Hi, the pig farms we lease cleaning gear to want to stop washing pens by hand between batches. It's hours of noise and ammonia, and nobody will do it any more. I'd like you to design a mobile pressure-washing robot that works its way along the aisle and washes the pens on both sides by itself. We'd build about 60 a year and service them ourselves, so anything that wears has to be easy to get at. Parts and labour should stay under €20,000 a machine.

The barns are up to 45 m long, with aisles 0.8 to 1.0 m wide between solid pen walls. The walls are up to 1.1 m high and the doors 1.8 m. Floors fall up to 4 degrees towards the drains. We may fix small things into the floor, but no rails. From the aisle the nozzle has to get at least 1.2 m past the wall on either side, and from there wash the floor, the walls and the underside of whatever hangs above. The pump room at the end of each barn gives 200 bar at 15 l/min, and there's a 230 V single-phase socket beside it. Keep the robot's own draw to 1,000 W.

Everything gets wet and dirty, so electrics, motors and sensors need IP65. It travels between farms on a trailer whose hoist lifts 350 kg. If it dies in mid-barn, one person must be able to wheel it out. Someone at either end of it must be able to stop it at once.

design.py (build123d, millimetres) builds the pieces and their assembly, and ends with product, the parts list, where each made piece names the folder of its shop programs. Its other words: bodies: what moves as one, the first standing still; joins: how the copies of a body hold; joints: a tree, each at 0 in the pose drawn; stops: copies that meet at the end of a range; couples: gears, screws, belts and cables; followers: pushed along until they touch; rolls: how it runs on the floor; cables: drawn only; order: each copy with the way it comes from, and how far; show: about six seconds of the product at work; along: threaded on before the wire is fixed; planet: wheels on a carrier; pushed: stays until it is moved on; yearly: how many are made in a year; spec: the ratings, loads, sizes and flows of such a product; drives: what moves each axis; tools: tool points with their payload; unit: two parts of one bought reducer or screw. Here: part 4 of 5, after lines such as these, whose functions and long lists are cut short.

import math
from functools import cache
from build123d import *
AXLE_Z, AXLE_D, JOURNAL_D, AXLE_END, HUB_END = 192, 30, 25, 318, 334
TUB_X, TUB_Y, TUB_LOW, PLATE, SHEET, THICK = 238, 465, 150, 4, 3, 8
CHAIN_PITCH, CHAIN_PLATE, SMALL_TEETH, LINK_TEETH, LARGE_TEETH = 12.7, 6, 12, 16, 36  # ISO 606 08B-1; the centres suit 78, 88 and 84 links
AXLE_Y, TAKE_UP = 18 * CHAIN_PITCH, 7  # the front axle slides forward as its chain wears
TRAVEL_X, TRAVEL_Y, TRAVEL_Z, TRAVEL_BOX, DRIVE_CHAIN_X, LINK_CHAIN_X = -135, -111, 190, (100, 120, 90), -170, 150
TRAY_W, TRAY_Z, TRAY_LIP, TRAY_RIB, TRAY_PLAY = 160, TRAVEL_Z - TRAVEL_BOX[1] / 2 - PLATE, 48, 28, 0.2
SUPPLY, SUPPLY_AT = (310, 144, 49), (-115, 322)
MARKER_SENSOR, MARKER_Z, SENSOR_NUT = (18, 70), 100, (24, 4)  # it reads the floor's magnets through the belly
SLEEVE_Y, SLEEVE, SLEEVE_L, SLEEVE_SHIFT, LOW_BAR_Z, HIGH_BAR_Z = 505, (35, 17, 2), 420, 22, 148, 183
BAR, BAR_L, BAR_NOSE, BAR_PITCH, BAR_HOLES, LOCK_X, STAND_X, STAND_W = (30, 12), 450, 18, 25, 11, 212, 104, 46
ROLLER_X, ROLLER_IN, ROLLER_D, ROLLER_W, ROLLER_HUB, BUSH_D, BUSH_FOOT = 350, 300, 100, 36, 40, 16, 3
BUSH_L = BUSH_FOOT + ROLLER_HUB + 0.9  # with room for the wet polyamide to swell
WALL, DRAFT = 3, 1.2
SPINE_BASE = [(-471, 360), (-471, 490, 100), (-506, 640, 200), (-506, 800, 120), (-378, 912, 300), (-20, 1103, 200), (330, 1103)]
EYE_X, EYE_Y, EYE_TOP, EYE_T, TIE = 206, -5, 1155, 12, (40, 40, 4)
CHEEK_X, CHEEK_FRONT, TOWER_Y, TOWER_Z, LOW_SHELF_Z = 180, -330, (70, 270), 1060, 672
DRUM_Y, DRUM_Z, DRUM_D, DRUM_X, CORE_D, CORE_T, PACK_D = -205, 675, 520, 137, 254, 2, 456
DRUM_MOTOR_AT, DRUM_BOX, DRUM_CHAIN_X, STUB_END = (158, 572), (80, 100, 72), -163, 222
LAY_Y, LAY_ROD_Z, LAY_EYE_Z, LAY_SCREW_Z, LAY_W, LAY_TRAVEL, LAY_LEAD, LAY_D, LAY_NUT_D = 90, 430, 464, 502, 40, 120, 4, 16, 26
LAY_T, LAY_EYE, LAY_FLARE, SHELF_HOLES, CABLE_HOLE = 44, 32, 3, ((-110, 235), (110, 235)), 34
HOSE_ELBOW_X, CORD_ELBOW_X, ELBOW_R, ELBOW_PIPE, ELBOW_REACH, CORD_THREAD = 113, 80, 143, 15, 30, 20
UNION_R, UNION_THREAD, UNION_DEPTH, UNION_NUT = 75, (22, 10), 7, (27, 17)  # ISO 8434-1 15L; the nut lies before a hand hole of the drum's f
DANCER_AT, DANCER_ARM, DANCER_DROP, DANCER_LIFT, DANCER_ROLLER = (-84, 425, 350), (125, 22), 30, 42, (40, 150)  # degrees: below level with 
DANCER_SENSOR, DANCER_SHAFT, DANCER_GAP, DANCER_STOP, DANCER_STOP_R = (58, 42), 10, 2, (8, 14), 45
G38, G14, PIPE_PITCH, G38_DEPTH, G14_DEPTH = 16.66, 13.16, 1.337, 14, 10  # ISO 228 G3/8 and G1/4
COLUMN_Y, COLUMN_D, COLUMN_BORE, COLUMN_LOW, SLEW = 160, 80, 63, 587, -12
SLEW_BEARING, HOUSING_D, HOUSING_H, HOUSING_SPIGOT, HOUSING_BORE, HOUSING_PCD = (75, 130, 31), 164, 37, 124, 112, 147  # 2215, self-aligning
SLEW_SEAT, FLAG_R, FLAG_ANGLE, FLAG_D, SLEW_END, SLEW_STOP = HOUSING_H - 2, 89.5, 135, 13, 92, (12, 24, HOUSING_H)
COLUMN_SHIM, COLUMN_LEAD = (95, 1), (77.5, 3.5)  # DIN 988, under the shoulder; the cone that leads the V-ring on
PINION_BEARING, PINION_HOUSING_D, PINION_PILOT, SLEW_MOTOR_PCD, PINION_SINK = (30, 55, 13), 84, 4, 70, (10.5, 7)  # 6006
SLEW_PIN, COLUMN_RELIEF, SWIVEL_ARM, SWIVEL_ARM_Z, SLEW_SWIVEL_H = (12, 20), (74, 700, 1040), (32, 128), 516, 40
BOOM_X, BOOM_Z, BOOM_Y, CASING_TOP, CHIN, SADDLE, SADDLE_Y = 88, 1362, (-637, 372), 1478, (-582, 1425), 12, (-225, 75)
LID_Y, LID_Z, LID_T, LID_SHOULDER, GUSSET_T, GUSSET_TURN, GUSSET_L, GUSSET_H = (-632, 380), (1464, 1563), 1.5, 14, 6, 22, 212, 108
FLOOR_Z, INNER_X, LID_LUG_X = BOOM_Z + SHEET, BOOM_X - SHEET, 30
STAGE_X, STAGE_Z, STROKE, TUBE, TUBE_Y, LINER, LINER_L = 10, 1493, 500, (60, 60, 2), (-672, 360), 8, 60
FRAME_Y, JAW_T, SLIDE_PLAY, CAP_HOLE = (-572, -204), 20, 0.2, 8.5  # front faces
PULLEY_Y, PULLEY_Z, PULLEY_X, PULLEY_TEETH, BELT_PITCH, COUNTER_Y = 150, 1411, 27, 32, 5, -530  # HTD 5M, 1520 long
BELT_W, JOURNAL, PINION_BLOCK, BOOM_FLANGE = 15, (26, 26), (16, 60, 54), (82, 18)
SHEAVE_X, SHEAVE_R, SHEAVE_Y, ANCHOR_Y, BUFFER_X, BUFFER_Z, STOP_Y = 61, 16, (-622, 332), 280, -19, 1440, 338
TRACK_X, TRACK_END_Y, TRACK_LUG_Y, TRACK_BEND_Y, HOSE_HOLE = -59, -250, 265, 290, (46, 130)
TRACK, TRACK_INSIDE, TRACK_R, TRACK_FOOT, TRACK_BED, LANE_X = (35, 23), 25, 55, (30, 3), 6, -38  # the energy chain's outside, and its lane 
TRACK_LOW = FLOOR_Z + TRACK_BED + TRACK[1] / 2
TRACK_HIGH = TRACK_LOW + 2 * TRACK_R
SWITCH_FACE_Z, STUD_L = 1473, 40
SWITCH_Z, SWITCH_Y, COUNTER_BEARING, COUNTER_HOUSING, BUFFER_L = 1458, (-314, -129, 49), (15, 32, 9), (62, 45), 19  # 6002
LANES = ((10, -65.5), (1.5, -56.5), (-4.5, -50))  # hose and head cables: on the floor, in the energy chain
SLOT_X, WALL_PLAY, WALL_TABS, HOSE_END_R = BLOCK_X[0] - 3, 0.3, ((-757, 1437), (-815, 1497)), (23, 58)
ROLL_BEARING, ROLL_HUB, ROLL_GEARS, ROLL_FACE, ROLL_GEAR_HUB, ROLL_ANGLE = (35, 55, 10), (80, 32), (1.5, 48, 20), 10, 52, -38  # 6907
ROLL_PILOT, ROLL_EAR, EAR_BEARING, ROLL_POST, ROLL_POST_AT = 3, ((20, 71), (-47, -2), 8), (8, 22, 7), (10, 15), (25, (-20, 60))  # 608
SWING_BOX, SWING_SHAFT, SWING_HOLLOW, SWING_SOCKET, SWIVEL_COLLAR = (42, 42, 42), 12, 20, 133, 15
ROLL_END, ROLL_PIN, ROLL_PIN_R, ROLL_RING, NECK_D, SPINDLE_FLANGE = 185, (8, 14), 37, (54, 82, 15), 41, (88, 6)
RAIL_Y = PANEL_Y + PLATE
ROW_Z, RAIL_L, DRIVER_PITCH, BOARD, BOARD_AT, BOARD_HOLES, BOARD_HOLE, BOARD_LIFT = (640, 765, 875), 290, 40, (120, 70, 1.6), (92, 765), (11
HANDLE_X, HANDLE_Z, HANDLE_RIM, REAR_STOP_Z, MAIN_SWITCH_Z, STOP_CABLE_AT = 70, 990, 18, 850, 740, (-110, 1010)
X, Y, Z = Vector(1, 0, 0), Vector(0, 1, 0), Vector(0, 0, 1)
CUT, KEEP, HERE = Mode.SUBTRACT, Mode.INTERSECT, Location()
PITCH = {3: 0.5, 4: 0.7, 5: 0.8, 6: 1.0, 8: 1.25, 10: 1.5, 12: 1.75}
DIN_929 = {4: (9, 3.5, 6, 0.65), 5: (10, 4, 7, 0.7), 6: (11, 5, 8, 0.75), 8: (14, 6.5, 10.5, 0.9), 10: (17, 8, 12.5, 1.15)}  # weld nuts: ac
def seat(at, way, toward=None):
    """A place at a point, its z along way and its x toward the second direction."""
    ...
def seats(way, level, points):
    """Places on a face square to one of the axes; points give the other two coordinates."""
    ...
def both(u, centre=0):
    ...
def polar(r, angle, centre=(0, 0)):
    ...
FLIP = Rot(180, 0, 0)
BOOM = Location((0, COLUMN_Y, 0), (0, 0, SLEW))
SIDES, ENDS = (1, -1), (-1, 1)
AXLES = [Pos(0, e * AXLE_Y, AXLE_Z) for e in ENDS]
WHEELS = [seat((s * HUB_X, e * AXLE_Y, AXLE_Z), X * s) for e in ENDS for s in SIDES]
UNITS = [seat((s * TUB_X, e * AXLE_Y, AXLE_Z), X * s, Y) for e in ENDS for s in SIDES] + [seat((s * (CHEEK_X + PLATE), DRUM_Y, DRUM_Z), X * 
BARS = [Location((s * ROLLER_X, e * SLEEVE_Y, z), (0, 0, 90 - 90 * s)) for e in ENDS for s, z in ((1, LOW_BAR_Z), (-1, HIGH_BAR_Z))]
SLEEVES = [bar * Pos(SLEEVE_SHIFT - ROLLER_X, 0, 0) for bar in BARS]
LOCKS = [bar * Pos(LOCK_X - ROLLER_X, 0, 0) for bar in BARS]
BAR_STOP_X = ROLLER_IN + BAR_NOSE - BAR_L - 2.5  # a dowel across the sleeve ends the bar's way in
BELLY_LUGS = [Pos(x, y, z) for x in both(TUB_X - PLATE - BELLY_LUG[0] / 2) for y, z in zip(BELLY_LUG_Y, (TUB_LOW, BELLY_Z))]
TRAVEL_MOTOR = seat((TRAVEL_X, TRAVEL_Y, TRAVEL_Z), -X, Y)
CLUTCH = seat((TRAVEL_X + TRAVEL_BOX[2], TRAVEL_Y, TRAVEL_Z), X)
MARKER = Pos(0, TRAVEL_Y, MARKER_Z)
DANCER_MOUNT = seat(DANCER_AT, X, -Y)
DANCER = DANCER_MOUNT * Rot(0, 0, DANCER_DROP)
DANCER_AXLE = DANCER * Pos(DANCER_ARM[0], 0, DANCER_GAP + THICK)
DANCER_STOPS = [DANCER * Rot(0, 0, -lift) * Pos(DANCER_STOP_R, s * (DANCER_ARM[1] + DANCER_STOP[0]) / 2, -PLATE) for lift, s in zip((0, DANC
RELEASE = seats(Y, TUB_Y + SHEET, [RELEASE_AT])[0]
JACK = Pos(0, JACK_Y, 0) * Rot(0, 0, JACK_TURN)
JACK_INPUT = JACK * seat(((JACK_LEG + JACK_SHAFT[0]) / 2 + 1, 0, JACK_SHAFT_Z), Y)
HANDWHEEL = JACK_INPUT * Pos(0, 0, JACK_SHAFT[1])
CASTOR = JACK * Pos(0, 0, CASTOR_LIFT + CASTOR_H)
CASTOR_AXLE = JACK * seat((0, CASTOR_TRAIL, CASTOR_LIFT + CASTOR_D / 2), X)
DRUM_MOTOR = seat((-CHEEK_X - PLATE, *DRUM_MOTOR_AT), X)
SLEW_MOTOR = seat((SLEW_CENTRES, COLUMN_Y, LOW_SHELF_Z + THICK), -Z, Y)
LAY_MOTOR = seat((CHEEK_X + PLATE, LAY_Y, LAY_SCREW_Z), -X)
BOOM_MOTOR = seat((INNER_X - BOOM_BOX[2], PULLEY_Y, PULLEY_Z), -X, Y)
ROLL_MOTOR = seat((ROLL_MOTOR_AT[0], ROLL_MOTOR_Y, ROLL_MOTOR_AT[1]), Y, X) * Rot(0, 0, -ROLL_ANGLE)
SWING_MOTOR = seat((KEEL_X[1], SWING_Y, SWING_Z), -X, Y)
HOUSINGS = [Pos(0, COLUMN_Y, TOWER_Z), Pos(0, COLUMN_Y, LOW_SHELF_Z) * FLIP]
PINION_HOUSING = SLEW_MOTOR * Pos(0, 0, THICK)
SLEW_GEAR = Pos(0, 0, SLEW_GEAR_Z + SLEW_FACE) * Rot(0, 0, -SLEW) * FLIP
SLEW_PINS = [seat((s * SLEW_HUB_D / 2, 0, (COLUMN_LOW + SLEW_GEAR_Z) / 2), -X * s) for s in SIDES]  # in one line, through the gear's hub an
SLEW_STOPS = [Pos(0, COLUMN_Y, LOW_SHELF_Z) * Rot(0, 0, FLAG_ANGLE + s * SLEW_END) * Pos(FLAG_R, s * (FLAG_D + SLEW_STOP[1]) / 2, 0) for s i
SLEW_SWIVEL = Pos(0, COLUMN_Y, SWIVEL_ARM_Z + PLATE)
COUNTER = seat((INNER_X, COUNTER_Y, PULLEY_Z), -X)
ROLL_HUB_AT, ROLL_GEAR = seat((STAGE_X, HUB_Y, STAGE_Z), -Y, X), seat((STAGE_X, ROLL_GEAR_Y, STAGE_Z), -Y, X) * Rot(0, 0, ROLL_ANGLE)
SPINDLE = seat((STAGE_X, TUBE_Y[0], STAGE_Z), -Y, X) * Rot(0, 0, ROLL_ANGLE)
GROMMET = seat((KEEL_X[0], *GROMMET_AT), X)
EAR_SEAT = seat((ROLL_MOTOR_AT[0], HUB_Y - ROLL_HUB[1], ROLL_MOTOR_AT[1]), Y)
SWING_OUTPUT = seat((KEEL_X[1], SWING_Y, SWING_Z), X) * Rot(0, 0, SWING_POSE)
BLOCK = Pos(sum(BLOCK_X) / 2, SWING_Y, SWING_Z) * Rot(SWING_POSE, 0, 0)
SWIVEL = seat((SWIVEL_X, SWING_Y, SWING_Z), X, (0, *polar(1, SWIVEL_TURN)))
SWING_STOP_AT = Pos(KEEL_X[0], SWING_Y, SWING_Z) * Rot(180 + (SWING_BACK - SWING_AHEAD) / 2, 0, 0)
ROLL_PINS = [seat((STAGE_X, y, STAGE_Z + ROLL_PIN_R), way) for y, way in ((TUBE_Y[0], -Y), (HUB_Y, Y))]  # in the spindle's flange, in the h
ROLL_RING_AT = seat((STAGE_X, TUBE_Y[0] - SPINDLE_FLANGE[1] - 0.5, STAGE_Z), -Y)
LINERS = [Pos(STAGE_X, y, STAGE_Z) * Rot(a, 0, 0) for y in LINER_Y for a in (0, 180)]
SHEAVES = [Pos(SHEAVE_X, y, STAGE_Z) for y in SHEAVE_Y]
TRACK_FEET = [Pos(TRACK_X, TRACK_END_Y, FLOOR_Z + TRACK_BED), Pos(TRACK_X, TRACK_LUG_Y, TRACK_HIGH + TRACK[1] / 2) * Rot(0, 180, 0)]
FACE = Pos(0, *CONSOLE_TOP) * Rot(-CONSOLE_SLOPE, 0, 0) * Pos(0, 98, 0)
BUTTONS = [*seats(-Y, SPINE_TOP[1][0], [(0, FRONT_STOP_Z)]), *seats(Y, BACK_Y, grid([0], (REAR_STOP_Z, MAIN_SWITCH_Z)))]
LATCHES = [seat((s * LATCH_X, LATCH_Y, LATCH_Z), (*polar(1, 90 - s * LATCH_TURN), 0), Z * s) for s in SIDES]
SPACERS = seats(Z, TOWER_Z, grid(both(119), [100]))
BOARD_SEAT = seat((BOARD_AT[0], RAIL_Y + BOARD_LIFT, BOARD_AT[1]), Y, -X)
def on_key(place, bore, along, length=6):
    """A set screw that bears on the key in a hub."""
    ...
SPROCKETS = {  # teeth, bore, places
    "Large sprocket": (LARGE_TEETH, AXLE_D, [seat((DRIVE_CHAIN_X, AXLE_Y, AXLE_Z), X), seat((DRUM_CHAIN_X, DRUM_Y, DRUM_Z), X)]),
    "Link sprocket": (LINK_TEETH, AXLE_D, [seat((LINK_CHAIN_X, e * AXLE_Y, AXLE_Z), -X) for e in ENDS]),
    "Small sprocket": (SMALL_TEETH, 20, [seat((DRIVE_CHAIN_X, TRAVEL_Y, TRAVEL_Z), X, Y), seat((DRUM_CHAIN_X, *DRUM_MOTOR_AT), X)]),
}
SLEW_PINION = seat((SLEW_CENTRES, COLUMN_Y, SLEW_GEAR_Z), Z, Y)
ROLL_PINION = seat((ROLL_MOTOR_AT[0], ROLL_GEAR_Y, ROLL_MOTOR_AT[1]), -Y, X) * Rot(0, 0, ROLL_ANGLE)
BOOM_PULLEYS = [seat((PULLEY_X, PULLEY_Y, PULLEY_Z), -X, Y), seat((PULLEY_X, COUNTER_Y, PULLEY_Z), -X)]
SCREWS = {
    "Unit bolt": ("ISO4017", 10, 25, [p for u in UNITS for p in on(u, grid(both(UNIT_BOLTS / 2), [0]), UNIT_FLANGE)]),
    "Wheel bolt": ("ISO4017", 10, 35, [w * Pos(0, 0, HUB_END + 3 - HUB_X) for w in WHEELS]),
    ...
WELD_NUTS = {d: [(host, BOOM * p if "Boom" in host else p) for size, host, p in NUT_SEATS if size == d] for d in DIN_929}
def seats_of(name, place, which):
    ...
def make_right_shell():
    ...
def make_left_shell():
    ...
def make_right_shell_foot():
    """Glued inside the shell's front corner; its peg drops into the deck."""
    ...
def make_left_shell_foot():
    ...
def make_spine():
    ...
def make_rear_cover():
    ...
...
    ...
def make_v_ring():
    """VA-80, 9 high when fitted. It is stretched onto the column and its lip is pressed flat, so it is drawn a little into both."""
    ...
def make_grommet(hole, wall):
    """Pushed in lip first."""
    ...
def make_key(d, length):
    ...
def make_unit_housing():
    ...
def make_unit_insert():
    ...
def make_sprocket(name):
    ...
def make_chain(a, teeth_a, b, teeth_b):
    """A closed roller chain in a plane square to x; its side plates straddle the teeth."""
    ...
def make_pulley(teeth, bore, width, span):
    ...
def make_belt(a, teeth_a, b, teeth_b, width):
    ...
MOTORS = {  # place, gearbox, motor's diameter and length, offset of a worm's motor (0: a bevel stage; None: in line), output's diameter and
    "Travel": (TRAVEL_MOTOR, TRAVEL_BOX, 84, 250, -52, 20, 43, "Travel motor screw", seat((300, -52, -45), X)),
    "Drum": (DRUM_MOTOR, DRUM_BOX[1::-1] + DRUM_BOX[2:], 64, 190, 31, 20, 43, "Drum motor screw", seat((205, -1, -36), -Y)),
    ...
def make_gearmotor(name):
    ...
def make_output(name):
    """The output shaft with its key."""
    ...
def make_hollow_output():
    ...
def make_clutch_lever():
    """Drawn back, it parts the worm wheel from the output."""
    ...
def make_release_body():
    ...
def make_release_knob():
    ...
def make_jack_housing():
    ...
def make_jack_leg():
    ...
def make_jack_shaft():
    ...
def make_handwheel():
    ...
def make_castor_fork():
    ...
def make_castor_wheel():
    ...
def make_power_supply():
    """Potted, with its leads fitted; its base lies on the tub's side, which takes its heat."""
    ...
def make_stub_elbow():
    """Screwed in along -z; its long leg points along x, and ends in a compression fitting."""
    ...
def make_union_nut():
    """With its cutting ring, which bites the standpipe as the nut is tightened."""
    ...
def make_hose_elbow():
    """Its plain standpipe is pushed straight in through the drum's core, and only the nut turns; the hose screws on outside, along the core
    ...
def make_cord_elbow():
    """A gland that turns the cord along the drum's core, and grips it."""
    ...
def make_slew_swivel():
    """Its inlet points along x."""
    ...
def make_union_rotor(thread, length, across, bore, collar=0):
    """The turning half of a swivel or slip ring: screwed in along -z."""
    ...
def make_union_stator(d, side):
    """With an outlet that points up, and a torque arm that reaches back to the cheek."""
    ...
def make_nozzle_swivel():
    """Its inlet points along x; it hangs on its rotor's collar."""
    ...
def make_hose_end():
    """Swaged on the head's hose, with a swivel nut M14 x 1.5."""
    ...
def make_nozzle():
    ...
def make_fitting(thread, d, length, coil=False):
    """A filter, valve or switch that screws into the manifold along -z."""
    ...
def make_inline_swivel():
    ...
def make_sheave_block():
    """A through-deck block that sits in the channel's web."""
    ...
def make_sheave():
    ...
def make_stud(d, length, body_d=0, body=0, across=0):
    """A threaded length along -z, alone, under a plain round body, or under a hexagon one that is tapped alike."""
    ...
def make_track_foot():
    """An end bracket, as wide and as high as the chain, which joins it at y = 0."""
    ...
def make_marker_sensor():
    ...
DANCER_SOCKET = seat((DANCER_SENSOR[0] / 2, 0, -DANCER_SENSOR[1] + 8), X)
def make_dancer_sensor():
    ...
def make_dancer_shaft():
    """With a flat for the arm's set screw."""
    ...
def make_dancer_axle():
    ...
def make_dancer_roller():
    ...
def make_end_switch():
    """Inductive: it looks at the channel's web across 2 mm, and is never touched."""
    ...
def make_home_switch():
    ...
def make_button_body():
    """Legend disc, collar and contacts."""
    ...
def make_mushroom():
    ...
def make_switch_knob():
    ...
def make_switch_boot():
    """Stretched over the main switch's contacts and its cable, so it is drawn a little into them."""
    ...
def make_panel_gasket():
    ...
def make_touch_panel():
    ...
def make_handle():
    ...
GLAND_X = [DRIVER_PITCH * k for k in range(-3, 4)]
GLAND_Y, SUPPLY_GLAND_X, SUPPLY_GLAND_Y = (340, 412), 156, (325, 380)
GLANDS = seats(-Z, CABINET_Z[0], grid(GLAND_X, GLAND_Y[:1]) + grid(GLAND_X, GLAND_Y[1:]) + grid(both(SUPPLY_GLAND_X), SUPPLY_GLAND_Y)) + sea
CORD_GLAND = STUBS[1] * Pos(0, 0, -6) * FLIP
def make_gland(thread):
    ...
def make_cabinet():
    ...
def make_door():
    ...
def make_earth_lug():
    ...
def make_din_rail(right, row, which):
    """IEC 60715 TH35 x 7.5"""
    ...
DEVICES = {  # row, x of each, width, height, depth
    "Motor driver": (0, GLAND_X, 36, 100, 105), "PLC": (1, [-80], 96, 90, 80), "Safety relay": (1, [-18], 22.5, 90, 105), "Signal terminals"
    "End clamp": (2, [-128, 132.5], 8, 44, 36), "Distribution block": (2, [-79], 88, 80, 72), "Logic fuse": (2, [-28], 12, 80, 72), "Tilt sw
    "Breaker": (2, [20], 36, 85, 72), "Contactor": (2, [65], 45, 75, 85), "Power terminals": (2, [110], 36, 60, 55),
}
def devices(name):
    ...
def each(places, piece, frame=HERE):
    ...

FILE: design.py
def boom_screws(name):
    return [BOOM * s for s in screws(name)]


def weld_nuts(d):
    return each([place for _, place in WELD_NUTS[d]], make_weld_nut(d))


def lifted(places, z):
    return [p * Pos(0, 0, z) for p in places]


HALF_TURNS = [HERE, Rot(0, 0, 180)]
FRAMES = [Pos(0, y - FRAME_Y[0], 0) for y in FRAME_Y]
DRUM = Pos(0, DRUM_Y, DRUM_Z)
SLEW_BEARINGS = lifted(HOUSINGS, SLEW_SEAT - SLEW_BEARING[2])
COUNTER_BEARINGS = [COUNTER * Pos(0, 0, z) for z in (6, COUNTER_HOUSING[1] - COUNTER_BEARING[2])]
ROLL_BEARINGS = [ROLL_HUB_AT * Pos(0, 0, z) for z in (-ROLL_PILOT, ROLL_HUB[1] - ROLL_BEARING[2])]
PINION_BEARINGS = [PINION_HOUSING * Pos(0, 0, z) for z in (-PINION_PILOT, HOUSING_H - PINION_BEARING[2])]
SWIVEL_INLET = seat((0, 0, 0), X)
ROLLER_TOP = BAR[1] / 2 + BUSH_L
STUD_Y = (FRAME_Y[0] - JAW_T, FRAME_Y[1] + THICK + 6 - STUD_L)  # the tensioners' front ends
CORD_NUT_Z = math.sqrt((CORE_D / 2 - CORE_T) ** 2 - (12 / math.cos(math.pi / 6)) ** 2) - CORE_D / 2  # its corners bear on the curved wall
HOSE_END = (Pos(40, 640, 14) * Rot(-90, 0, 0), Pos(-50, 640, 22) * Rot(-90, 0, 0))

if __name__ == "__main__":
    slew_bearing = make_bearing(*SLEW_BEARING, inner_share=0.38)
    pinion_bearing, counter_bearing, roll_bearing, ear_bearing = (make_bearing(*size) for size in (PINION_BEARING, COUNTER_BEARING, ROLL_BEARING, EAR_BEARING))
    axle_keys = [a * k * Pos(d / 2, 0, 0) for a in AXLES for d, keys in ((JOURNAL_D, WHEEL_KEYS), (AXLE_D, AXLE_KEYS)) for k in keys]
    assembly = Compound(children=[
        *each([HERE, Pos(PLATE - 2 * TUB_X, 0, 0)], make_tub_side()),  # Tub side
        HERE * make_front_apron(),  # Front apron-1
        HERE * make_rear_apron(),  # Rear apron-1
        HERE * make_deck(),  # Deck-1
        HERE * make_right_cheek(),  # Right cheek-1
        HERE * make_left_cheek(),  # Left cheek-1
        HERE * make_lower_shelf(),  # Lower shelf-1
        HERE * make_upper_shelf(),  # Upper shelf-1
        HERE * make_bulkhead(),  # Bulkhead-1
        HERE * make_swivel_arm(),  # Swivel arm-1
        *each(SLEW_STOPS, make_slew_stop()),  # Slew stop
        HERE * make_jack_beam(),  # Jack beam-1
        HERE * make_handle_bracket(),  # Handle bracket-1
        *each([Pos(x, 0, 0) for x in both(HANDLE_X + HANDLE_RIM - SHEET / 2)], make_handle_stay()),  # Handle stay
        *each(seats(Z, LOW_SHELF_Z, SHELF_HOLES), make_grommet(CABLE_HOLE, THICK)),  # Shelf grommet
        seats(Y, TOWER_Y[1], [STOP_CABLE_AT])[0] * make_grommet(CABLE_HOLE, SHEET),  # Bulkhead grommet-1
        *each([p * LATCHES[0].inverse() for p in LATCHES], make_shell_bracket()),  # Shell bracket
        Pos(0, EYE_Y, TOWER_Z - TIE[1] / 2) * make_tie_tube(),  # Tie tube-1
        *each([Pos(s * EYE_X, EYE_Y, TOWER_Z) for s in SIDES], make_lifting_eye()),  # Lifting eye
        *each(SLEEVES, make_guide_sleeve()),  # Guide sleeve
        *each([Pos(x, e * SLEEVE_Y, LOW_BAR_Z + SLEEVE[1] / 2) for e in ENDS for x in both(STAND_X)], make_sleeve_stand()),  # Sleeve stand
        *each(lifted(LOCKS, -SLEEVE[1] / 2), make_lock_pad()),  # Lock pad
        *each([bar * Pos(BAR_STOP_X - ROLLER_X, 0, -10) for bar in BARS], make_dowel(5, 20)),  # Bar stop
        *weld_nuts(4),  # M4 weld nut
        *weld_nuts(5),  # M5 weld nut
        *weld_nuts(6),  # M6 weld nut
        *weld_nuts(8),  # M8 weld nut
        *weld_nuts(10),  # M10 weld nut
        *each(BARS, make_guide_bar()),  # Guide bar
        *each(lifted(BARS, BAR[1] / 2), make_roller_bush()),  # Roller bush
        *each(lifted(BARS, BAR[1] / 2 + BUSH_FOOT), make_guide_roller()),  # Guide roller
        *each(lifted(BARS, ROLLER_TOP) + lifted(SCREWS["Wheel bolt"][3], -3), make_ring(10.5, 36, 3)),  # Wide washer
        *each(lifted(BARS, ROLLER_TOP + 3), make_nut(10, 16, 8, dome=20)),  # Dome nut
        *screws("Roller bolt"),  # Roller bolt
        *screws("Lock pin"),  # Lock pin
        *each(AXLES, make_axle()),  # Axle
        *each(axle_keys[:2] + axle_keys[3:] + [STUBS[1] * STUB_KEY * Pos(AXLE_D / 2, 0, 0)], make_key(AXLE_D, KEY_L)),  # Axle key
        *each(UNITS, make_unit_housing()),  # Flange unit
        *each(UNITS, make_unit_insert()),  # Flange unit insert
        *screws("Insert screw"),  # Insert screw
        *screws("Unit bolt"),  # Unit bolt
        *each([Pos(s * (TUB_X - PLATE - THICK / 2), -AXLE_Y, 0) for s in SIDES], make_nut_plate()),  # Nut plate
        *each(WHEELS, make_tyre()),  # Tyre
        *each(WHEELS, make_rim()),  # Rim
        *screws("Wheel bolt"),  # Wheel bolt
        *each(SPROCKETS["Large sprocket"][2], make_sprocket("Large sprocket")),  # Large sprocket
        *each(SPROCKETS["Link sprocket"][2], make_sprocket("Link sprocket")),  # Link sprocket
        *each(SPROCKETS["Small sprocket"][2], make_sprocket("Small sprocket")),  # Small sprocket
        *screws("Sprocket screw"),  # Sprocket screw
        Pos(DRIVE_CHAIN_X, 0, 0) * make_chain((AXLE_Y, AXLE_Z), LARGE_TEETH, (TRAVEL_Y, TRAVEL_Z), SMALL_TEETH),  # Drive chain-1
        Pos(LINK_CHAIN_X, 0, 0) * make_chain((-AXLE_Y, AXLE_Z), LINK_TEETH, (AXLE_Y, AXLE_Z), LINK_TEETH),  # Link chain-1
        Pos(DRUM_CHAIN_X, 0, 0) * make_chain((DRUM_Y, DRUM_Z), LARGE_TEETH, DRUM_MOTOR_AT, SMALL_TEETH),  # Drum chain-1
        HERE * make_motor_tray(),  # Motor tray-1
        *screws("Tray screw"),  # Tray screw
        *each(BELLY_LUGS, make_belly_lug()),  # Belly lug
        HERE * make_belly_plate(),  # Belly plate-1
        *screws("Belly screw"),  # Belly screw
        TRAVEL_MOTOR * make_gearmotor("Travel"),  # Travel motor-1
        TRAVEL_MOTOR * make_output("Travel"),  # Travel output-1
        *screws("Travel motor screw"),  # Travel motor screw
        MARKER * make_marker_sensor(),  # Marker sensor-1
        *each([MARKER * Pos(0, 0, z - MARKER_Z) for z in (TRAY_Z - SENSOR_NUT[1], TRAY_Z + PLATE)], make_nut(MARKER_SENSOR[0], *SENSOR_NUT)),  # Sensor nut
        CLUTCH * make_clutch_lever(),  # Clutch lever-1
        RELEASE * make_release_body(),  # Release body-1
        RELEASE * make_release_knob(),  # Release knob-1
        RELEASE * Pos(0, 0, -SHEET - 5) * make_nut(16, 22, 5),  # Release nut-1
        JACK * make_jack_housing(),  # Jack housing-1
        JACK * make_jack_leg(),  # Jack leg-1
        JACK_INPUT * make_jack_shaft(),  # Jack shaft-1
        CASTOR * make_castor_fork(),  # Castor fork-1
        CASTOR_AXLE * make_castor_wheel(),  # Transport wheel-1
        *screws("Jack screw"),  # Jack screw
        HANDWHEEL * make_handwheel(),  # Handwheel-1
        *screws("Handwheel screw"),  # Handwheel screw
        HERE * make_power_supply(),  # Power supply-1
        *screws("Supply screw"),  # Supply screw
        FAIRLEAD * make_fairlead(),  # Fairlead-1
        *screws("Fairlead screw"),  # Fairlead screw
        HERE * make_dancer_bracket(),  # Dancer bracket-1
        *each(DANCER_STOPS, make_dowel(*DANCER_STOP)),  # Dancer stop
        DANCER_MOUNT * make_dancer_sensor(),  # Dancer sensor-1
        DANCER * make_dancer_shaft(),  # Dancer shaft-1
        *screws("Dancer screw"),  # Dancer screw
        DANCER * make_dancer_arm(),  # Dancer arm-1
        *screws("Dancer arm screw"),  # Dancer arm screw
        DANCER_AXLE * make_dancer_axle(),  # Dancer axle-1
        DANCER_AXLE * make_dancer_roller(),  # Dancer roller-1
        DRUM * make_drum_core(),  # Drum core-1
        *each(FLANGES, make_drum_flange()),  # Drum flange
        *each(STUBS, make_drum_stub()),  # Drum stub
        CORD_GLAND * make_gland(G38),  # Cord gland-1
        STUB_ELBOW * make_stub_elbow(),  # Stub elbow-1
        UNION * make_union_nut(),  # Union nut-1
        HOSE_ELBOW * make_hose_elbow(),  # Hose elbow-1
        CORD_ELBOW * make_cord_elbow(),  # Cord elbow-1
        CORD_ELBOW * Pos(0, 0, CORD_NUT_Z - 5) * make_nut(CORD_THREAD, 24, 5),  # Cord elbow nut-1
        DRUM * make_twin_hose(),  # Twin hose-1
        HOSE_END[0] * make_stud(22, 12, 28, 45),  # Hose coupling-1
        HOSE_END[1] * make_stud(20, 15, 44, 70),  # Mains plug-1
        JOINTS[0] * make_union_stator(40, 1),  # Drum swivel-1
        JOINTS[0] * make_union_rotor(G38, 12, 22, 8),  # Drum swivel rotor-1
        JOINTS[1] * make_union_stator(56, -1),  # Slip ring-1
        JOINTS[1] * make_union_rotor(G38, 12, 22, 8),  # Slip ring rotor-1
        *screws("Torque arm screw"),  # Torque arm screw
        DRUM_MOTOR * make_gearmotor("Drum"),  # Drum motor-1
        DRUM_MOTOR * make_output("Drum"),  # Drum output-1
        *screws("Drum motor screw"),  # Drum motor screw
        HERE * make_lay_rod(),  # Lay rod-1
        *screws("Lay rod screw"),  # Lay rod screw
        HERE * make_lay_slider(),  # Lay slider-1
        LAY_MOTOR * make_lead_screw(),  # Lead screw-1
        seat((-LAY_W / 2, LAY_Y, LAY_SCREW_Z), X) * make_ring(LAY_D + 0.1, LAY_NUT_D, LAY_W),  # Lead nut-1
        *screws("Lay nut screw"),  # Lay nut screw
        *screws("Lay hub screw"),  # Lay hub screw
        LAY_BUSH * make_lay_bush(),  # Lay bush-1
        *screws("Lay bush screw"),  # Lay bush screw
        LAY_MOTOR * make_gearmotor("Lay"),  # Lay motor-1
        LAY_MOTOR * make_output("Lay"),  # Lay output-1
        *screws("Lay motor screw"),  # Lay motor screw
        HERE * make_manifold(),  # Manifold-1
        *screws("Manifold screw"),  # Manifold screw
        PORTS[0] * make_fitting(G38, 36, 100),  # Filter-1
        PORTS[1] * make_fitting(G38, 36, 80, coil=True),  # Water valve-1
        PORTS[2] * make_fitting(G14, 28, 50),  # Pressure switch-1
        *each(HOUSINGS, make_bearing_housing()),  # Bearing housing
        *screws("Housing screw"),  # Housing screw
        *each(SLEW_BEARINGS, slew_bearing[0]),  # Slew bearing inner
        *each(SLEW_BEARINGS, slew_bearing[1]),  # Slew bearing outer
        HOUSINGS[0] * Pos(0, 0, SLEW_SEAT) * make_ring(SLEW_BEARING[0] + 0.1, *COLUMN_SHIM),  # Column shim-1
        SEAL_PLATE * make_seal_plate(),  # Seal plate-1
        *screws("Seal plate screw"),  # Seal plate screw
        SEAL_PLATE * Pos(0, 0, SHEET) * make_v_ring(),  # Column seal-1
        SLEW_MOTOR * make_gearmotor("Slew"),  # Slew motor-1
        SLEW_MOTOR * make_output("Slew"),  # Slew output-1
        *screws("Slew motor screw"),  # Slew motor screw
        SLEW_PINION * make_slew_pinion(),  # Slew pinion-1
        PINION_HOUSING * make_pinion_housing(),  # Pinion housing-1
        *each(PINION_BEARINGS, pinion_bearing[0]),  # Pinion bearing inner
        *each(PINION_BEARINGS, pinion_bearing[1]),  # Pinion bearing outer
        BOOM * SLEW_GEAR * make_slew_gear(),  # Slew gear-1
        *each(SLEW_PINS, make_spring_pin(*SLEW_PIN), BOOM),  # Slew pin
        *boom_screws("Flag screw"),  # Flag screw
        HOME_SWITCH * make_home_switch(),  # Home switch-1
        SLEW_SWIVEL * make_slew_swivel(),  # Slew swivel-1
        SLEW_SWIVEL * Pos(0, 0, SLEW_SWIVEL_H + 9) * FLIP * make_union_rotor(G14, 8, 19, 6),  # Slew swivel rotor-1
        *screws("Slew swivel screw"),  # Slew swivel screw
        HERE * make_cabinet(),  # Cabinet-1
        HERE * make_door(),  # Cabinet door-1
        *screws("Cabinet screw"),  # Cabinet screw
        *screws("Door screw"),  # Door screw
        *each(GLANDS, make_gland(16)),  # Gland
        HERE * make_mounting_plate(),  # Mounting plate-1
        *each([Pos(0, 0, z - ROW_Z[0]) for z in ROW_Z[::2]], make_din_rail(RAIL_L / 2, 0, (0, 2))),  # Long rail
        HERE * make_din_rail(28, 1, (4, 5)),  # Short rail-1
        *screws("DIN rail screw"),  # DIN rail screw
        *each(lifted(SCREWS["Earth screw"][3], -2), make_ring(4.3, 8, 1)),  # Earth washer
        *each(lifted(SCREWS["Earth screw"][3], -1), make_earth_lug()),  # Earth lug
        *screws("Earth screw"),  # Earth screw
        *devices("End clamp"),  # End clamp
        *devices("Motor driver"),  # Motor driver
        *devices("PLC"),  # PLC
        *devices("Safety relay"),  # Safety relay
        *devices("Signal terminals"),  # Signal terminals
        *devices("Distribution block"),  # Distribution block
        *devices("Logic fuse"),  # Logic fuse
        *devices("Tilt switch"),  # Tilt switch
        *devices("Breaker"),  # Breaker
        *devices("Contactor"),  # Contactor
        *devices("Power terminals"),  # Power terminals
        *each(BOARD_POSTS, make_stud(3, 5, body=BOARD_LIFT, across=5.5)),  # Board post
        BOARD_SEAT * make_interface_board(),  # Interface board-1
        *screws("Board screw"),  # Board screw
        HERE * make_right_skirt(),  # Right skirt-1
        HERE * make_left_skirt(),  # Left skirt-1
        *each(HALF_TURNS, make_end_skirt()),  # End skirt
        *each(HALF_TURNS, make_cover_bracket()),  # Cover bracket
        *screws("Side skirt screw"),  # Side skirt screw
        *screws("End skirt screw"),  # End skirt screw
        HERE * make_spine(),  # Spine-1
        HERE * make_rear_cover(),  # Rear cover-1
        *each(SPACERS, make_stud(5, 7, body=SPINE_BASE[-1][1] - WALL - TOWER_Z, across=10)),  # Spine post
        *screws("Spine screw"),  # Spine screw
        *screws("Cover screw"),  # Cover screw
        *each(BUTTONS[:2], make_button_body()),  # Stop switch
        *each(BUTTONS[:2], make_mushroom()),  # Stop button
        BUTTONS[2] * make_button_body(),  # Main switch-1
        BUTTONS[2] * make_switch_knob(),  # Main switch knob-1
        BUTTONS[2] * make_switch_boot(),  # Switch boot-1
        *each(lifted(BUTTONS, -WALL - 6), make_nut(22, 28, 6)),  # Panel nut
        HERE * make_handle(),  # Handle-1
        *screws("Handle screw"),  # Handle screw
        HERE * make_right_shell(),  # Right shell-1
        HERE * make_left_shell(),  # Left shell-1
        HERE * make_right_shell_foot(),  # Right shell foot-1
        HERE * make_left_shell_foot(),  # Left shell foot-1
        *each(lifted(LATCHES, -7), make_ring(6.6, 20, 4.5)),  # Shell pad
        *each(lifted(LATCHES, -0.3), make_ring(6.2, 16, 2.3)),  # Shell washer
        *screws("Shell screw"),  # Shell screw
        HERE * make_console(),  # Console-1
        HERE * make_console_tongue(),  # Console tongue-1
        FACE * make_panel_gasket(),  # Panel gasket-1
        FACE * make_touch_panel(),  # Touch panel-1
        *screws("Touch panel screw"),  # Touch panel screw
        BOOM * make_column(),  # Column-1
        BOOM * make_saddle_plate(),  # Saddle plate-1
        *each([Pos(0, 0, BOOM_Z - SADDLE) * Rot(0, 0, a) for a in both(GUSSET_TURN, -90)], make_gusset(), BOOM),  # Gusset
        BOOM * make_boom_casing(),  # Boom casing-1
        BOOM * make_boom_end(),  # Boom end-1
        *each(FRAMES, make_boom_frame(), BOOM),  # Boom frame
        *boom_screws("Boom bolt"),  # Boom bolt
        BOOM * make_mouth_plate(),  # Mouth plate-1
        *boom_screws("Mouth screw"),  # Mouth screw
        BOOM * make_boom_lid(),  # Boom lid-1
        *boom_screws("Lid screw"),  # Lid screw
        *boom_screws("Lid top screw"),  # Lid top screw
        *boom_screws("Floor screw"),  # Floor screw
        *each(FRAMES, make_jaw(), BOOM),  # Jaw
        *each(FRAMES, make_jaw_cap(), BOOM),  # Jaw cap
        *each(lifted(SCREWS["Jaw screw"][3] + SCREWS["Pinion block screw"][3], -3), make_ring(6.4, 17, 3), BOOM),  # Jaw washer
        *boom_screws("Jaw screw"),  # Jaw screw
        BOOM * make_mouth_guard(),  # Mouth guard-1
        *boom_screws("Guard screw"),  # Guard screw
        *each([seat((BUFFER_X, BOOM_Y[1], BUFFER_Z), -Y), seat((BUFFER_X, FRAME_Y[1] + THICK, BUFFER_Z), Y)], make_stud(6, 6, 15, BUFFER_L), BOOM),  # Buffer
        *each([Pos(0, y - SWITCH_Y[0], 0) for y in SWITCH_Y], make_end_switch(), BOOM),  # End switch
        *boom_screws("Switch screw"),  # Switch screw
        BOOM * make_chain_bed(),  # Chain bed-1
        *each(TRACK_FEET, make_track_foot(), BOOM),  # Energy chain foot
        *boom_screws("Track foot screw"),  # Track foot screw
        *boom_screws("Track lug screw"),  # Track lug screw
        BOOM * BOOM_MOTOR * make_gearmotor("Boom"),  # Boom motor-1
        BOOM * BOOM_MOTOR * make_output("Boom"),  # Boom output-1
        *boom_screws("Boom motor screw"),  # Boom motor screw

        *each(BOOM_PULLEYS, make_pulley(PULLEY_TEETH, 15, BELT_W, (-13, 11)), BOOM),  # Boom pulley
        BOOM * Pos(PULLEY_X, 0, 0) * make_belt((PULLEY_Y, PULLEY_Z), PULLEY_TEETH, (COUNTER_Y, PULLEY_Z), PULLEY_TEETH, BELT_W),  # Boom belt-1
        BOOM * COUNTER * make_counter_housing(),  # Counter housing-1
        *boom_screws("Counter screw"),  # Counter screw
        *each(COUNTER_BEARINGS, counter_bearing[0], BOOM),  # Counter bearing inner
        *each(COUNTER_BEARINGS, counter_bearing[1], BOOM),  # Counter bearing outer
        BOOM * COUNTER * make_countershaft(),  # Countershaft-1
        BOOM * COUNTER_BEARINGS[0] * Pos(0, 0, COUNTER_BEARING[2]) * make_counter_spacer(),  # Counter spacer-1
        BOOM * COUNTER * COUNTER_KEY * Pos(COUNTER_BEARING[0] / 2, 0, 0) * make_key(COUNTER_BEARING[0], COUNTER_KEY_L),  # Counter key-1
        BOOM * COUNTER * Pos(0, 0, PINION_ALONG) * make_rack_pinion(),  # Rack pinion-1
        BOOM * make_pinion_block(),  # Pinion block-1
        *boom_screws("Pinion block screw"),  # Pinion block screw
        *each(lifted(SCREWS["Shaft end screw"][3], -1.5), make_ring(5.3, 20, 1.5), BOOM),  # Shaft end washer
        *boom_screws("Shaft end screw"),  # Shaft end screw
        BOOM * make_middle_channel(),  # Middle channel-1
        BOOM * make_window_plug(),  # Window plug-1
        *each(LINERS, make_liner(), BOOM),  # Liner
        *each(LINERS, make_liner_shim(), BOOM),  # Liner shim
        *boom_screws("Liner screw"),  # Liner screw
        BOOM * make_rack(),  # Rack-1
        *boom_screws("Rack screw"),  # Rack screw
        BOOM * make_stage_stop(),  # Stage stop-1
        *boom_screws("Stop screw"),  # Stop screw
        *each(SHEAVES, make_sheave_block(), BOOM),  # Sheave block
        *each(SHEAVES, make_sheave(), BOOM),  # Sheave
        *boom_screws("Sheave screw"),  # Sheave screw
        *each([seat((ROPE_X[1], y, STAGE_Z), -Y) for y in STUD_Y], make_stud(6, STUD_L), BOOM),  # Rope tensioner
        *each([seat((ROPE_X[1], y, STAGE_Z), way) for y, way in ((FRAME_Y[0] + THICK, Y), (FRAME_Y[1], -Y))], make_nut(6, 10, 5.2), BOOM),  # Tensioner nut
        BOOM * make_inner_tube(),  # Inner tube-1
        BOOM * make_rope_anchor(),  # Rope anchor-1
        BOOM * make_track_lug(),  # Track lug-1
        BOOM * make_inline_swivel(),  # In-line swivel-1
        *boom_screws("In-line swivel screw"),  # In-line swivel screw
        BOOM * SPINDLE * make_spindle(),  # Spindle-1
        *each(ROLL_PINS, make_dowel(*ROLL_PIN), BOOM),  # Roll stop pin
        BOOM * ROLL_RING_AT * make_roll_stop_ring(),  # Roll stop ring-1
        BOOM * ROLL_GEAR * make_roll_gear(),  # Roll gear-1
        *boom_screws("Roll gear screw"),  # Roll gear screw
        BOOM * ROLL_HUB_AT * make_roll_hub(),  # Roll hub-1
        *each(ROLL_BEARINGS, roll_bearing[0], BOOM),  # Roll bearing inner
        *each(ROLL_BEARINGS, roll_bearing[1], BOOM),  # Roll bearing outer
        BOOM * EAR_SEAT * ear_bearing[0],  # Ear bearing inner-1
        BOOM * EAR_SEAT * ear_bearing[1],  # Ear bearing outer-1
        *boom_screws("Hub screw"),  # Hub screw
        BOOM * make_back_plate(),  # Back plate-1
        BOOM * make_keel(),  # Keel-1
        *each([Pos(0, 0, z) for z in both(ROLL_HUB[0] / 2 + 2.5 + PLATE / 2, STAGE_Z)], make_head_rib(), BOOM),  # Head rib
        BOOM * SWING_STOP_AT * make_swing_stop(),  # Swing stop-1
        BOOM * GROMMET * make_grommet(13, PLATE),  # Grommet-1
        BOOM * make_roll_bracket(),  # Roll bracket-1
        *each(lifted(SCREWS["Roll bracket screw"][3], -SHEET - ROLL_POST[1]), make_ring(5.3, *ROLL_POST), BOOM),  # Roll post
        *boom_screws("Roll bracket screw"),  # Roll bracket screw
        BOOM * ROLL_MOTOR * make_gearmotor("Roll"),  # Roll motor-1
        BOOM * ROLL_MOTOR * make_output("Roll"),  # Roll output-1
        *boom_screws("Roll motor screw"),  # Roll motor screw
        BOOM * ROLL_PINION * make_roll_pinion(),  # Roll pinion-1
        BOOM * SWING_MOTOR * make_gearmotor("Swing"),  # Swing motor-1
        BOOM * SWING_OUTPUT * make_hollow_output(),  # Swing output-1
        *boom_screws("Swing motor screw"),  # Swing motor screw
        BOOM * SWING_OUTPUT * make_swing_shaft(),  # Swing shaft-1
        BOOM * SWING_OUTPUT * SWING_KEY * Pos(SWING_SHAFT / 2, 0, 0) * make_key(SWING_SHAFT, SWING_KEY_L),  # Swing key-1
        BOOM * BLOCK * make_nozzle_block(),  # Nozzle block-1
        BOOM * BLOCK * BLOCK_PORTS[1] * make_nozzle(),  # Nozzle-1
        BOOM * BLOCK * BLOCK_PORTS[0] * make_union_rotor(G14, 8, 19, 6, SWIVEL_COLLAR),  # Nozzle swivel rotor-1
        BOOM * SWIVEL * make_nozzle_swivel(),  # Nozzle swivel-1
        BOOM * SWIVEL * SWIVEL_INLET * make_hose_end(),  # Hose end-1
        BOOM * make_splash_wall(),  # Splash wall-1
        *boom_screws("Splash wall screw"),  # Splash wall screw
        BOOM * make_gear_cover(),  # Gear cover-1
        *boom_screws("Gear cover screw"),  # Gear cover screw
        BOOM * make_motor_cover(),  # Motor cover-1
        *boom_screws("Motor cover screw"),  # Motor cover screw
    ])


# ---------------------------------------------------------------- product

def named(*groups):
    """Copies from "Piece" (its first copy, or all of a screw's) and ("Piece", numbers)."""
    out = []
    for g in groups:
        name, numbers = g if isinstance(g, tuple) else (g, range(1, len(SCREWS[g][3]) + 1) if g in SCREWS else [1])
        out += [f"{name}-{k}" for k in ([numbers] if isinstance(numbers, int) else numbers)]
    return out


def upto(count):
    return range(1, count + 1)


def xyz(v):
    return [round(c, 4) for c in Vector(v)]


def boom_point(*at):
    return (BOOM * Pos(*at)).position


def way_of(place):
    return Plane(place).z_dir


BX, BY = boom_point(1, 0, 0) - boom_point(0, 0, 0), boom_point(0, 1, 0) - boom_point(0, 0, 0)
STAINLESS, GREY, ORANGE, DARK = "stainless steel 304", "#4a4746 plastic", "#ff8a00 plastic", "#454545 plastic"


def made(material, finish, names):
    return {n: {"folder": n.lower().replace(" ", "_"), "material": material, "finish": finish} for n in names.split(", ")}


def bought(what, finish="stainless steel", grams=None, threads=None, material=None):
    words = {"bought": what, "finish": finish, "grams": grams, "threads": threads, "material": material or (STAINLESS if finish == "stainless steel" else None)}
    return {k: v for k, v in words.items() if v}


def thread(d, span, place=HERE, male=False, pitch=None):
    return {"male": male, "d": d, "pitch": pitch or PITCH[d], "from": xyz((place * Pos(0, 0, span[0])).position), "to": xyz((place * Pos(0, 0, span[1])).position)}


def tapped(name, start, place=HERE, which=None):
    _, d, length, _ = SCREWS[name]
    return [thread(d, (-start, -length - 1), p) for p in seats_of(name, place, which)]


def pipe(d, length):
    return [thread(d, (0, -length), male=True, pitch=PIPE_PITCH)]


def gearmotor(name, what, grams, wall):
    place, *_, fixing, _ = MOTORS[name]
    return {f"{name} motor": bought(what, "#30343a paint", grams, tapped(fixing, wall, place), "aluminium A380"),
            f"{name} output": bought(what, threads=tapped("Shaft end screw", 2, place, [0]) if name == "Boom" else None)}


def bearing(name, what):
    return {f"{name} bearing {ring}": bought(what) for ring in ("inner", "outer")}


def weld(a, *others):
    return [[x, y, "weld"] for x in named(a) for y in named(*others)]


def pairs(a, b, how):
    return [[x, y, how] for x, y in zip(named(a), named(b))]


def joint(name, kind, on, moves, at, axis, **more):
    return {"name": name, "type": kind, "on": on, "moves": moves, "at": xyz(at), "axis": xyz(axis), **more}


def put(way, travel, *groups):
    return [{"put": named(*groups), "from": xyz(way), "travel": travel}]


def first(*groups):
    return [{"put": named(*groups)}]


def moved(path, *groups):
    return [{"put": named(*groups), "path": [xyz(p) for p in path]}]


def wound(*groups):
    return [{"put": [c], "in_place": "wound"} for c in named(*groups)]


def group(name, path, *steps):
    """Built aside, then brought in along a path that is given from its place outward."""
    return [{"group": name, "steps": [s for part in steps for s in part]}, {"put": ["@" + name], "path": [xyz(p) for p in path]}]


def drive_in(name, numbers=None, frame=HERE):
    """Screws go in along their own axes, those that point the same way together."""
    _, _, length, places = SCREWS[name]
    ways = {}
    for k in numbers or upto(len(places)):
        ways.setdefault(tuple(xyz(way_of(frame * places[k - 1]))), []).append(k)
    return [s for way, ks in ways.items() for s in put(way, length + 2, (name, ks))]


def nuts_on(*hosts):
    """The weld nuts that these copies carry, each with its host and its way."""
    return [(f"M{d} weld nut-{k}", host, way_of(place)) for d, nuts in WELD_NUTS.items() for k, (host, place) in enumerate(nuts, 1) if not hosts or host in named(*hosts)]


def weld_on(host):
    ways = {}
    for nut, _, way in nuts_on(host):
        ways.setdefault(tuple(xyz(way)), []).append(nut)
    return [{"put": nuts, "from": list(way), "travel": 8} for way, nuts in ways.items()]


def with_nuts(host, path):
    """The nuts are welded on before the sheet goes in."""
    return group(named(host)[0].lower(), path, first(host), weld_on(host))


def boom_in(name, numbers=None):
    return drive_in(name, numbers, BOOM)


def cable(d, finish, *corners, radius=None, in_track=False):
    """Straight runs between corners (body, point), joined by bends of 3.3 diameters' radius, or the energy chain's in its loop."""
    points = [boom_point(*c[1:]) if len(c) == 4 and c[0] in BOOM_BODIES else Vector(*c[1:]) for c in corners]
    ways = [(b - a).normalized() for a, b in zip(points, points[1:])]
    through = [(corners[0][0], points[0], ways[0])]
    for (body, *_), at, a, b in zip(corners[1:], points[1:], ways, ways[1:]):
        lead = (TRACK_R if in_track and body == "middle stage" else radius or 3.3 * d) * math.tan(math.radians(a.get_angle(b)) / 2)
        through += [(body, at - a * lead, a), (body, at + b * lead, b)]
    through.append((corners[-1][0], points[-1], ways[-1]))
    return {"d": d, "finish": finish, "through": [[body, xyz(at), xyz(way)] for k, (body, at, way) in enumerate(through) if not k or (at - through[k - 1][1]).length > 1]}


def run(body, *points):
    return [(body, *p) if not isinstance(p, Vector) else (body, p) for p in points]


def fixed(*points):
    return run("chassis", *points)


def socket(name, frame=HERE, out=8):
    return (frame * MOTORS[name][0] * MOTORS[name][-1] * Pos(0, 0, out)).position


def plug(name, side=1, across=0, k=0):
    """A plug on the front of a rail-mounted unit."""
    row, xs, _, h, depth = DEVICES[name]
    return (xs[k] + across, RAIL_Y + depth, ROW_Z[row] + side * (h / 2 - 9))


def jumper(d, finish, a, b, y=420):
    return cable(d, finish, *fixed(a, (a[0], y, a[2]), (b[0], y, b[2]), b))


def from_driver(k, low):
    return fixed((GLAND_X[k], GLAND_Y[0], ROW_Z[0] - 50), (GLAND_X[k], GLAND_Y[0], low))


def to_plug(x, low, end, lane=GLAND_Y[1]):
    """In by a gland of the second row, and up in front of the drivers."""
    return fixed((x, GLAND_Y[1], low), (x, GLAND_Y[1], end[2] - 45), (end[0], lane, end[2]), end)


def up_column(angle, x, y):
    """Past the swivel at that angle, then up the bore to a place in the boom's floor."""
    at = polar(24, angle, (0, COLUMN_Y))
    return fixed((*at, 484), (*at, COLUMN_LOW + 20)) + run("boom", (x, y, BOOM_Z - 150))


def from_supply(k, x, y):
    """One of the supply's three leads, past the dancer and up through the deck to a gland."""
    start, riser = (TUB_X - PLATE - 20, SUPPLY_AT[0] + SUPPLY[0] / 2, SUPPLY_AT[1] - 20 * k), min(x + 110, 135)
    return fixed(start, (start[0], 200, start[2]), (riser, y, start[2]), (riser, y, 430), *([] if x > riser else [(x, y, 430)]), (x, y, 490))


def to_plc(y, across):
    """Up through the deck, in by a gland at the cabinet's left wall, and past the drivers."""
    end = plug("PLC", -1, across)
    return fixed((-135, y, 414), (-SUPPLY_GLAND_X, y, 440), (-SUPPLY_GLAND_X, y, 640), (-SUPPLY_GLAND_X, 405, end[2] - 20), (end[0], 405, end[2]), end)


def track_loop(x):
    return (run("boom", (x, TRACK_END_Y, TRACK_LOW)) + run("middle stage", *((x, TRACK_BEND_Y + TRACK_R, z) for z in (TRACK_LOW, TRACK_HIGH)))
            + run("inner tube", (x, TRACK_LUG_Y, TRACK_HIGH)))


def through_track(k, end):
    """Along the boom's floor, round through the energy chain, and in at the inner tube's side."""
    (floor_x, x), low = LANES[k], FLOOR_Z + 20
    far = -342 - floor_x
    return run("boom", (floor_x, 14, low), (floor_x, far, low), (x, far, TRACK_LOW)) + track_loop(x) + run("inner tube", (x, TRACK_LUG_Y - 43 - 14 * k, TRACK_HIGH), (end[0], 75, end[1]))


def under_dancer(x):
    return run("dancer", (x, *tuple((DANCER_AXLE * Pos(*polar(DANCER_ROLLER[0] / 2 + 11, 25))).position)[1:]))


def lug_end(k):
    return (SCREWS["Earth screw"][3][k] * Pos(-12, 0, 9)).position


def board_point(u, v):
    return tuple((BOARD_SEAT * Pos(u, v, BOARD[2] + 1)).position)


BOOM_BODIES = ("boom", "middle stage", "inner tube", "head")
HOSE, LEAD, SIGNAL, EARTH = "#1c2f55 rubber", "black rubber", "grey plastic", "#7ab020 plastic"
BRAKES = {"travel": 1, "slew": 5, "boom": 2, "roll": 3, "swing": 4}  # each one's driver, whose motor cable carries its cores
BOARD_PLUGS = {"supply": (-44, -24), "inputs": (-36, 24), **{name: (14 * k - 24, -24) for k, name in enumerate(("valve", *BRAKES))}}
HOSE_Z, DANCER_PLUG = STAGE_Z - 10, (DANCER_MOUNT * DANCER_SOCKET * Pos(0, 0, 8)).position
TRAVEL_UNIT = "worm gear motor 24 V 250 W, 60:1, 28 N m, with spring brake, freewheel clutch and encoder, IP66"
JACK_UNIT = "self-locking rack jack 300 kg, stroke 50, with worm shaft and swivel castor 100"
DANCER_UNIT = "shaft angle sensor 58, contactless, two channels 4 to 20 mA, 24 V, shaft 10 with flat in two ball bearings for 300 N, IP69K"
DANCER_ROLLER_UNIT = "solid stainless hose roller 40 x 150 on a shoulder axle M8"
RELEASE_UNIT = "pull knob M16 with turn lock, 20 stroke, for a Bowden cable"
WHEEL_PIECES = [named(("Axle", e + 1), *((n, (2 * e + 1, 2 * e + 2)) for n in ("Tyre", "Rim", "Wheel bolt", "Flange unit insert", "Insert screw")), ("Wide washer", (2 * e + 5, 2 * e + 6)), ("Link sprocket", e + 1), ("Sprocket screw", e + 3)) for e in (0, 1)]

product = {
    "name": "Pen-washing robot",
    "yearly": 60,
    "pieces": {
        **made(STAINLESS, "stainless steel", "Tub side, Front apron, Rear apron, Deck, Right cheek, Left cheek, Lower shelf, Upper shelf, Bulkhead, Handle bracket, Handle stay, Shell bracket, Tie tube, "
               "Lifting eye, Guide sleeve, Sleeve stand, Lock pad, Guide bar, Roller bush, Axle, Motor tray, Belly plate, Belly lug, Drum core, Drum flange, Drum stub, Lay rod, Manifold, Cover bracket, "
               "Column, Seal plate, Saddle plate, Gusset, Mouth plate, Countershaft, Counter spacer, Middle channel, Stage stop, Inner tube, Rope anchor, Track lug, Spindle, "
               "Back plate, Keel, Head rib, Roll bracket, Swing shaft, Dancer bracket, Dancer arm, Nozzle block, Nut plate, Jack beam, Slew stop, Swivel arm, Swing stop, Rack, Roll gear"),
        **made("stainless steel 420", "stainless steel", "Rack pinion, Roll pinion"),
        **made(STAINLESS, "#4f4c4a paint", "Boom casing, Boom end, Boom frame"),
        **made(STAINLESS, "#ff8a00 paint", "Boom lid"),
        **made("steel C45", "zinc steel", "Slew gear, Slew pinion"),
        **made("aluminium 6061-T6", "aluminium", "Bearing housing, Counter housing, Roll hub, Pinion housing"),
        **made("galvanised steel DX51D", "zinc steel", "Mounting plate"),
        **made("acetal (POM)", "black plastic", "Fairlead, Lay slider, Lay bush, Jaw, Jaw cap, Liner, Pinion block, Roll stop ring, Chain bed"),
        **made("PET", "clear", "Mouth guard"),
        **made("PA6", "#eee6c0 plastic", "Guide roller"),
        **made("ABS", ORANGE, "Right shell, Left shell"),
        **made("ABS", GREY, "Spine, Rear cover, Console, Right skirt, Left skirt, End skirt, Right shell foot, Left shell foot, Console tongue, Window plug"),
        **made("PA12", DARK, "Gear cover, Motor cover, Splash wall"),
        **made("FR4", "green plastic", "Interface board"),
        **{name: bought(f"{kind} M{d}x{length}") for name, (kind, d, length, _) in SCREWS.items()},
        **gearmotor("Travel", TRAVEL_UNIT, 9500, PLATE), "Clutch lever": bought(TRAVEL_UNIT),
        **gearmotor("Drum", "worm gear motor 24 V 150 W, 40:1, 12 N m, torque-limited, with a batteryless multi-turn absolute encoder on its output, IP66", 5200, PLATE),
        **gearmotor("Slew", "planetary gear motor 24 V 120 W, 300:1, 55 N m, with spring brake, slip clutch, and a multi-turn absolute encoder behind the clutch, IP66", 5800, THICK + HOUSING_H - PINION_SINK[1]),
        **gearmotor("Lay", "planetary gear motor 24 V 25 W, 19:1, 1.2 N m, with batteryless multi-turn absolute encoder, IP67", 650, PLATE),
        **gearmotor("Boom", "right-angle bevel and planetary gear motor 24 V 100 W, 80:1, 10 N m, with spring brake and encoder, IP67", 2000, SHEET),
        **gearmotor("Roll", "planetary gear motor 32 x 124, 24 V 20 W, 160:1, 5 N m, with spring brake and batteryless multi-turn absolute encoder, IP67", 520, SHEET),
        **gearmotor("Swing", "right-angle bevel and planetary gear motor 42 x 170, 24 V 30 W, 200:1, 9 N m, keyed hollow output 12 in two bearings, with spring brake and batteryless multi-turn absolute encoder, IP67", 1150, PLATE),
        **bearing("Slew", "sealed stainless self-aligning ball bearing 2215-2RS"), **bearing("Pinion", "sealed stainless ball bearing 6006-2RS"), **bearing("Counter", "sealed stainless ball bearing 6002-2RS"),
        **bearing("Roll", "sealed stainless ball bearing 6907-2RS"), **bearing("Ear", "sealed stainless ball bearing 608-2RS"),
        "Column shim": bought("shim ring DIN 988 75 x 95 x 1"), "Roll post": bought("spacer sleeve 5.3 x 10 x 15"), "Dancer stop": bought("ISO2338 8x14"),
        "Dancer sensor": bought(DANCER_UNIT, grams=450, threads=tapped("Dancer screw", PLATE, DANCER_MOUNT)), "Dancer shaft": bought(DANCER_UNIT),
        "Dancer roller": bought(DANCER_ROLLER_UNIT), "Dancer axle": bought(DANCER_ROLLER_UNIT, threads=[thread(8, (0, -THICK), male=True)]),
        "Marker sensor": bought("magnetic field sensor M18, 24 V, 120 mm to a floor magnet, IP69K", grams=70, threads=[thread(MARKER_SENSOR[0], (0, MARKER_SENSOR[1] - 12), male=True, pitch=1)]),
        "Sensor nut": bought("lock nut M18 x 1", threads=[thread(MARKER_SENSOR[0], (0, SENSOR_NUT[1]), pitch=1)]),
        "Flange unit": bought("wash-down flange bearing UCFL205", "black plastic", 120, material="PBT-GF30"),
        "Flange unit insert": bought("wash-down flange bearing UCFL205", grams=200, threads=[thread(6, (0, -5), seats_of("Insert screw", UNITS[0], [0])[0])]),
        "Tyre": bought("puncture-proof wheel 4.00-8, keyed hub 25", "black rubber", 3400, material="rubber NR"),
        "Rim": bought("puncture-proof wheel 4.00-8, keyed hub 25", "#c9ced4 paint", 1400, material="steel DC01"),
        **{f"M{d} weld nut": bought(f"weld nut DIN 929 M{d}", threads=[thread(d, (0, height))]) for d, (_, height, *_) in DIN_929.items()},
        "Wide washer": bought("wide washer 10.5 x 36 x 3"), "Shaft end washer": bought("wide washer 5.3 x 20 x 1.5"),
        "Dome nut": bought("DIN1587 M10"), "Tensioner nut": bought("ISO4032 M6"), "Bar stop": bought("ISO2338 5x20"), "Roll stop pin": bought("ISO2338 8x14"),
        "Liner shim": bought("laminated stainless shim 60 x 60 x 1, peels in leaves of 0.05"), "Slew pin": bought("coiled spring pin ISO 8748 12 x 20, heavy duty, hardened stainless", material="stainless steel 420"),
        "Jack housing": bought(JACK_UNIT, grams=1900), "Jack leg": bought(JACK_UNIT, grams=1100), "Jack shaft": bought(JACK_UNIT, threads=tapped("Handwheel screw", 6, JACK_INPUT)),
        "Castor fork": bought(JACK_UNIT, grams=700), "Transport wheel": bought(JACK_UNIT, "white plastic", material="PA6"),
        "Handwheel": bought("handwheel 125, hexagon socket 10", "black plastic", material="PA6-GF30"),
        "Release body": bought(RELEASE_UNIT, threads=[thread(16, (0, -16), male=True, pitch=1.5)]), "Release knob": bought(RELEASE_UNIT, "black plastic", 40),
        "Release nut": bought("lock nut M16 x 1.5", threads=[thread(16, (0, 5), pitch=1.5)]),
        "Rope tensioner": bought(f"threaded rope terminal M6 x {STUD_L}", threads=[thread(6, (0, -STUD_L), male=True)]),
        "Axle key": bought("parallel key DIN 6885 A 8 x 7 x 25"), "Counter key": bought("parallel key DIN 6885 A 5 x 5 x 36"), "Swing key": bought("parallel key DIN 6885 A 4 x 4 x 25"),
        **{name: bought(f"sprocket 08B-1, {teeth} teeth, keyed bore {bore}", threads=[thread(6, (0, -6), on_key(HERE, bore, 15))]) for name, (teeth, bore, _) in SPROCKETS.items()},
        **{name: bought("stainless roller chain 08B-1", grams=grams) for name, grams in (("Drive chain", 550), ("Link chain", 780), ("Drum chain", 750))},
        "Boom pulley": bought("timing pulley HTD 5M-15, 32 teeth, keyed bore 15", "aluminium", material="aluminium 6061-T6"),
        "Boom belt": bought("toothed belt HTD 1520-5M-15", "black rubber", material="TPU"),
        "Lead screw": bought("lead screw Tr16x4 with nut, end collar and keyed coupling", threads=tapped("Lay hub screw", 0, LAY_MOTOR)),
        "Lead nut": bought("lead screw Tr16x4 with nut, end collar and keyed coupling", "bronze", material="phosphor bronze"),
        "Twin hose": bought("twin hose 55 m: 3/8 inch 250 bar hose, filled, and mains cord 3 x 1.5", "#1c2f55 rubber", 27000, material="rubber EPDM"),
        "Hose coupling": bought("hose coupling M22 x 1.5, 250 bar"), "Mains plug": bought("mains plug 230 V 16 A with 30 mA residual-current trip, IP67", "#2050b0 plastic", 150),
        "Drum swivel": bought("high-pressure swivel G3/8, 250 bar", grams=600), "Drum swivel rotor": bought("high-pressure swivel G3/8, 250 bar", threads=pipe(G38, 12)),
        "Slip ring": bought("slip ring, 3 ways, 230 V 16 A, IP66", "#30343a paint", 550), "Slip ring rotor": bought("slip ring, 3 ways, 230 V 16 A, IP66", threads=pipe(G38, 12)),
        "Slew swivel": bought("high-pressure elbow swivel DN6, foot-mounted, 250 bar", threads=tapped("Slew swivel screw", PLATE, SLEW_SWIVEL)), "Slew swivel rotor": bought("high-pressure elbow swivel DN6, foot-mounted, 250 bar"),
        "Stub elbow": bought("long adjustable elbow G3/8 to 15L compression end, 250 bar", threads=pipe(G38, 12) + [thread(UNION_THREAD[0], (0, UNION_THREAD[1]), STUB_ELBOW.inverse() * UNION, male=True, pitch=1.5)]),
        "Union nut": bought("union nut 15L, M22 x 1.5, with cutting ring", threads=[thread(UNION_THREAD[0], (0, UNION_THREAD[1]), pitch=1.5)]),
        "Hose elbow": bought("standpipe elbow 15 to G3/8, 250 bar"),
        "Cord elbow": bought("elbow cable gland M20 with strain relief, 7 to 10, IP68", grams=90, threads=[thread(CORD_THREAD, (0, -12), male=True, pitch=1.5)]),
        "Cord elbow nut": bought("lock nut M20 x 1.5", threads=[thread(CORD_THREAD, (0, 5), pitch=1.5)]),
        "Hose end": bought("swaged hose end DN6 with swivel nut M14 x 1.5, 250 bar", threads=[thread(14, (HOSE_END_R[0] - 7, HOSE_END_R[0]), pitch=1.5)]),
        "Nozzle swivel": bought("high-pressure elbow swivel G1/4, 250 bar", threads=[thread(14, (HOSE_END_R[0], 15), SWIVEL_INLET, male=True, pitch=1.5)]), "Nozzle swivel rotor": bought("high-pressure elbow swivel G1/4, 250 bar", threads=pipe(G14, 8)),
        "In-line swivel": bought("high-pressure in-line swivel DN6, 250 bar", threads=tapped("In-line swivel screw", TUBE[2])),
        "Nozzle": bought("jet nozzle G1/4, bore 1.3, ceramic insert", threads=pipe(G14, 8)),
        "Filter": bought("high-pressure water filter G3/8, 250 bar", grams=450, threads=pipe(G38, 12)),
        "Water valve": bought("solenoid valve G3/8, normally closed, 250 bar, 24 V 18 W", grams=800, threads=pipe(G38, 12)),
        "Pressure switch": bought("pressure switch G1/4, 250 bar, switches at 40 bar, 24 V", grams=130, threads=pipe(G14, 8)),
        "Column seal": bought("V-ring seal VA-80", "black rubber", material="rubber NBR"),
        "Home switch": bought("inductive sensor M12, 24 V", grams=35, threads=[thread(12, (0, 42), male=True, pitch=1)]),
        "End switch": bought("inductive sensor, block, 4 mm on any metal, 24 V", "#e0b000 plastic", 20, tapped("Switch screw", SHEET, which=(0, 1))),
        "Buffer": bought("rubber buffer 15 x 19, M6", "black rubber", 8, [thread(6, (0, -6), male=True)], "rubber NR"),
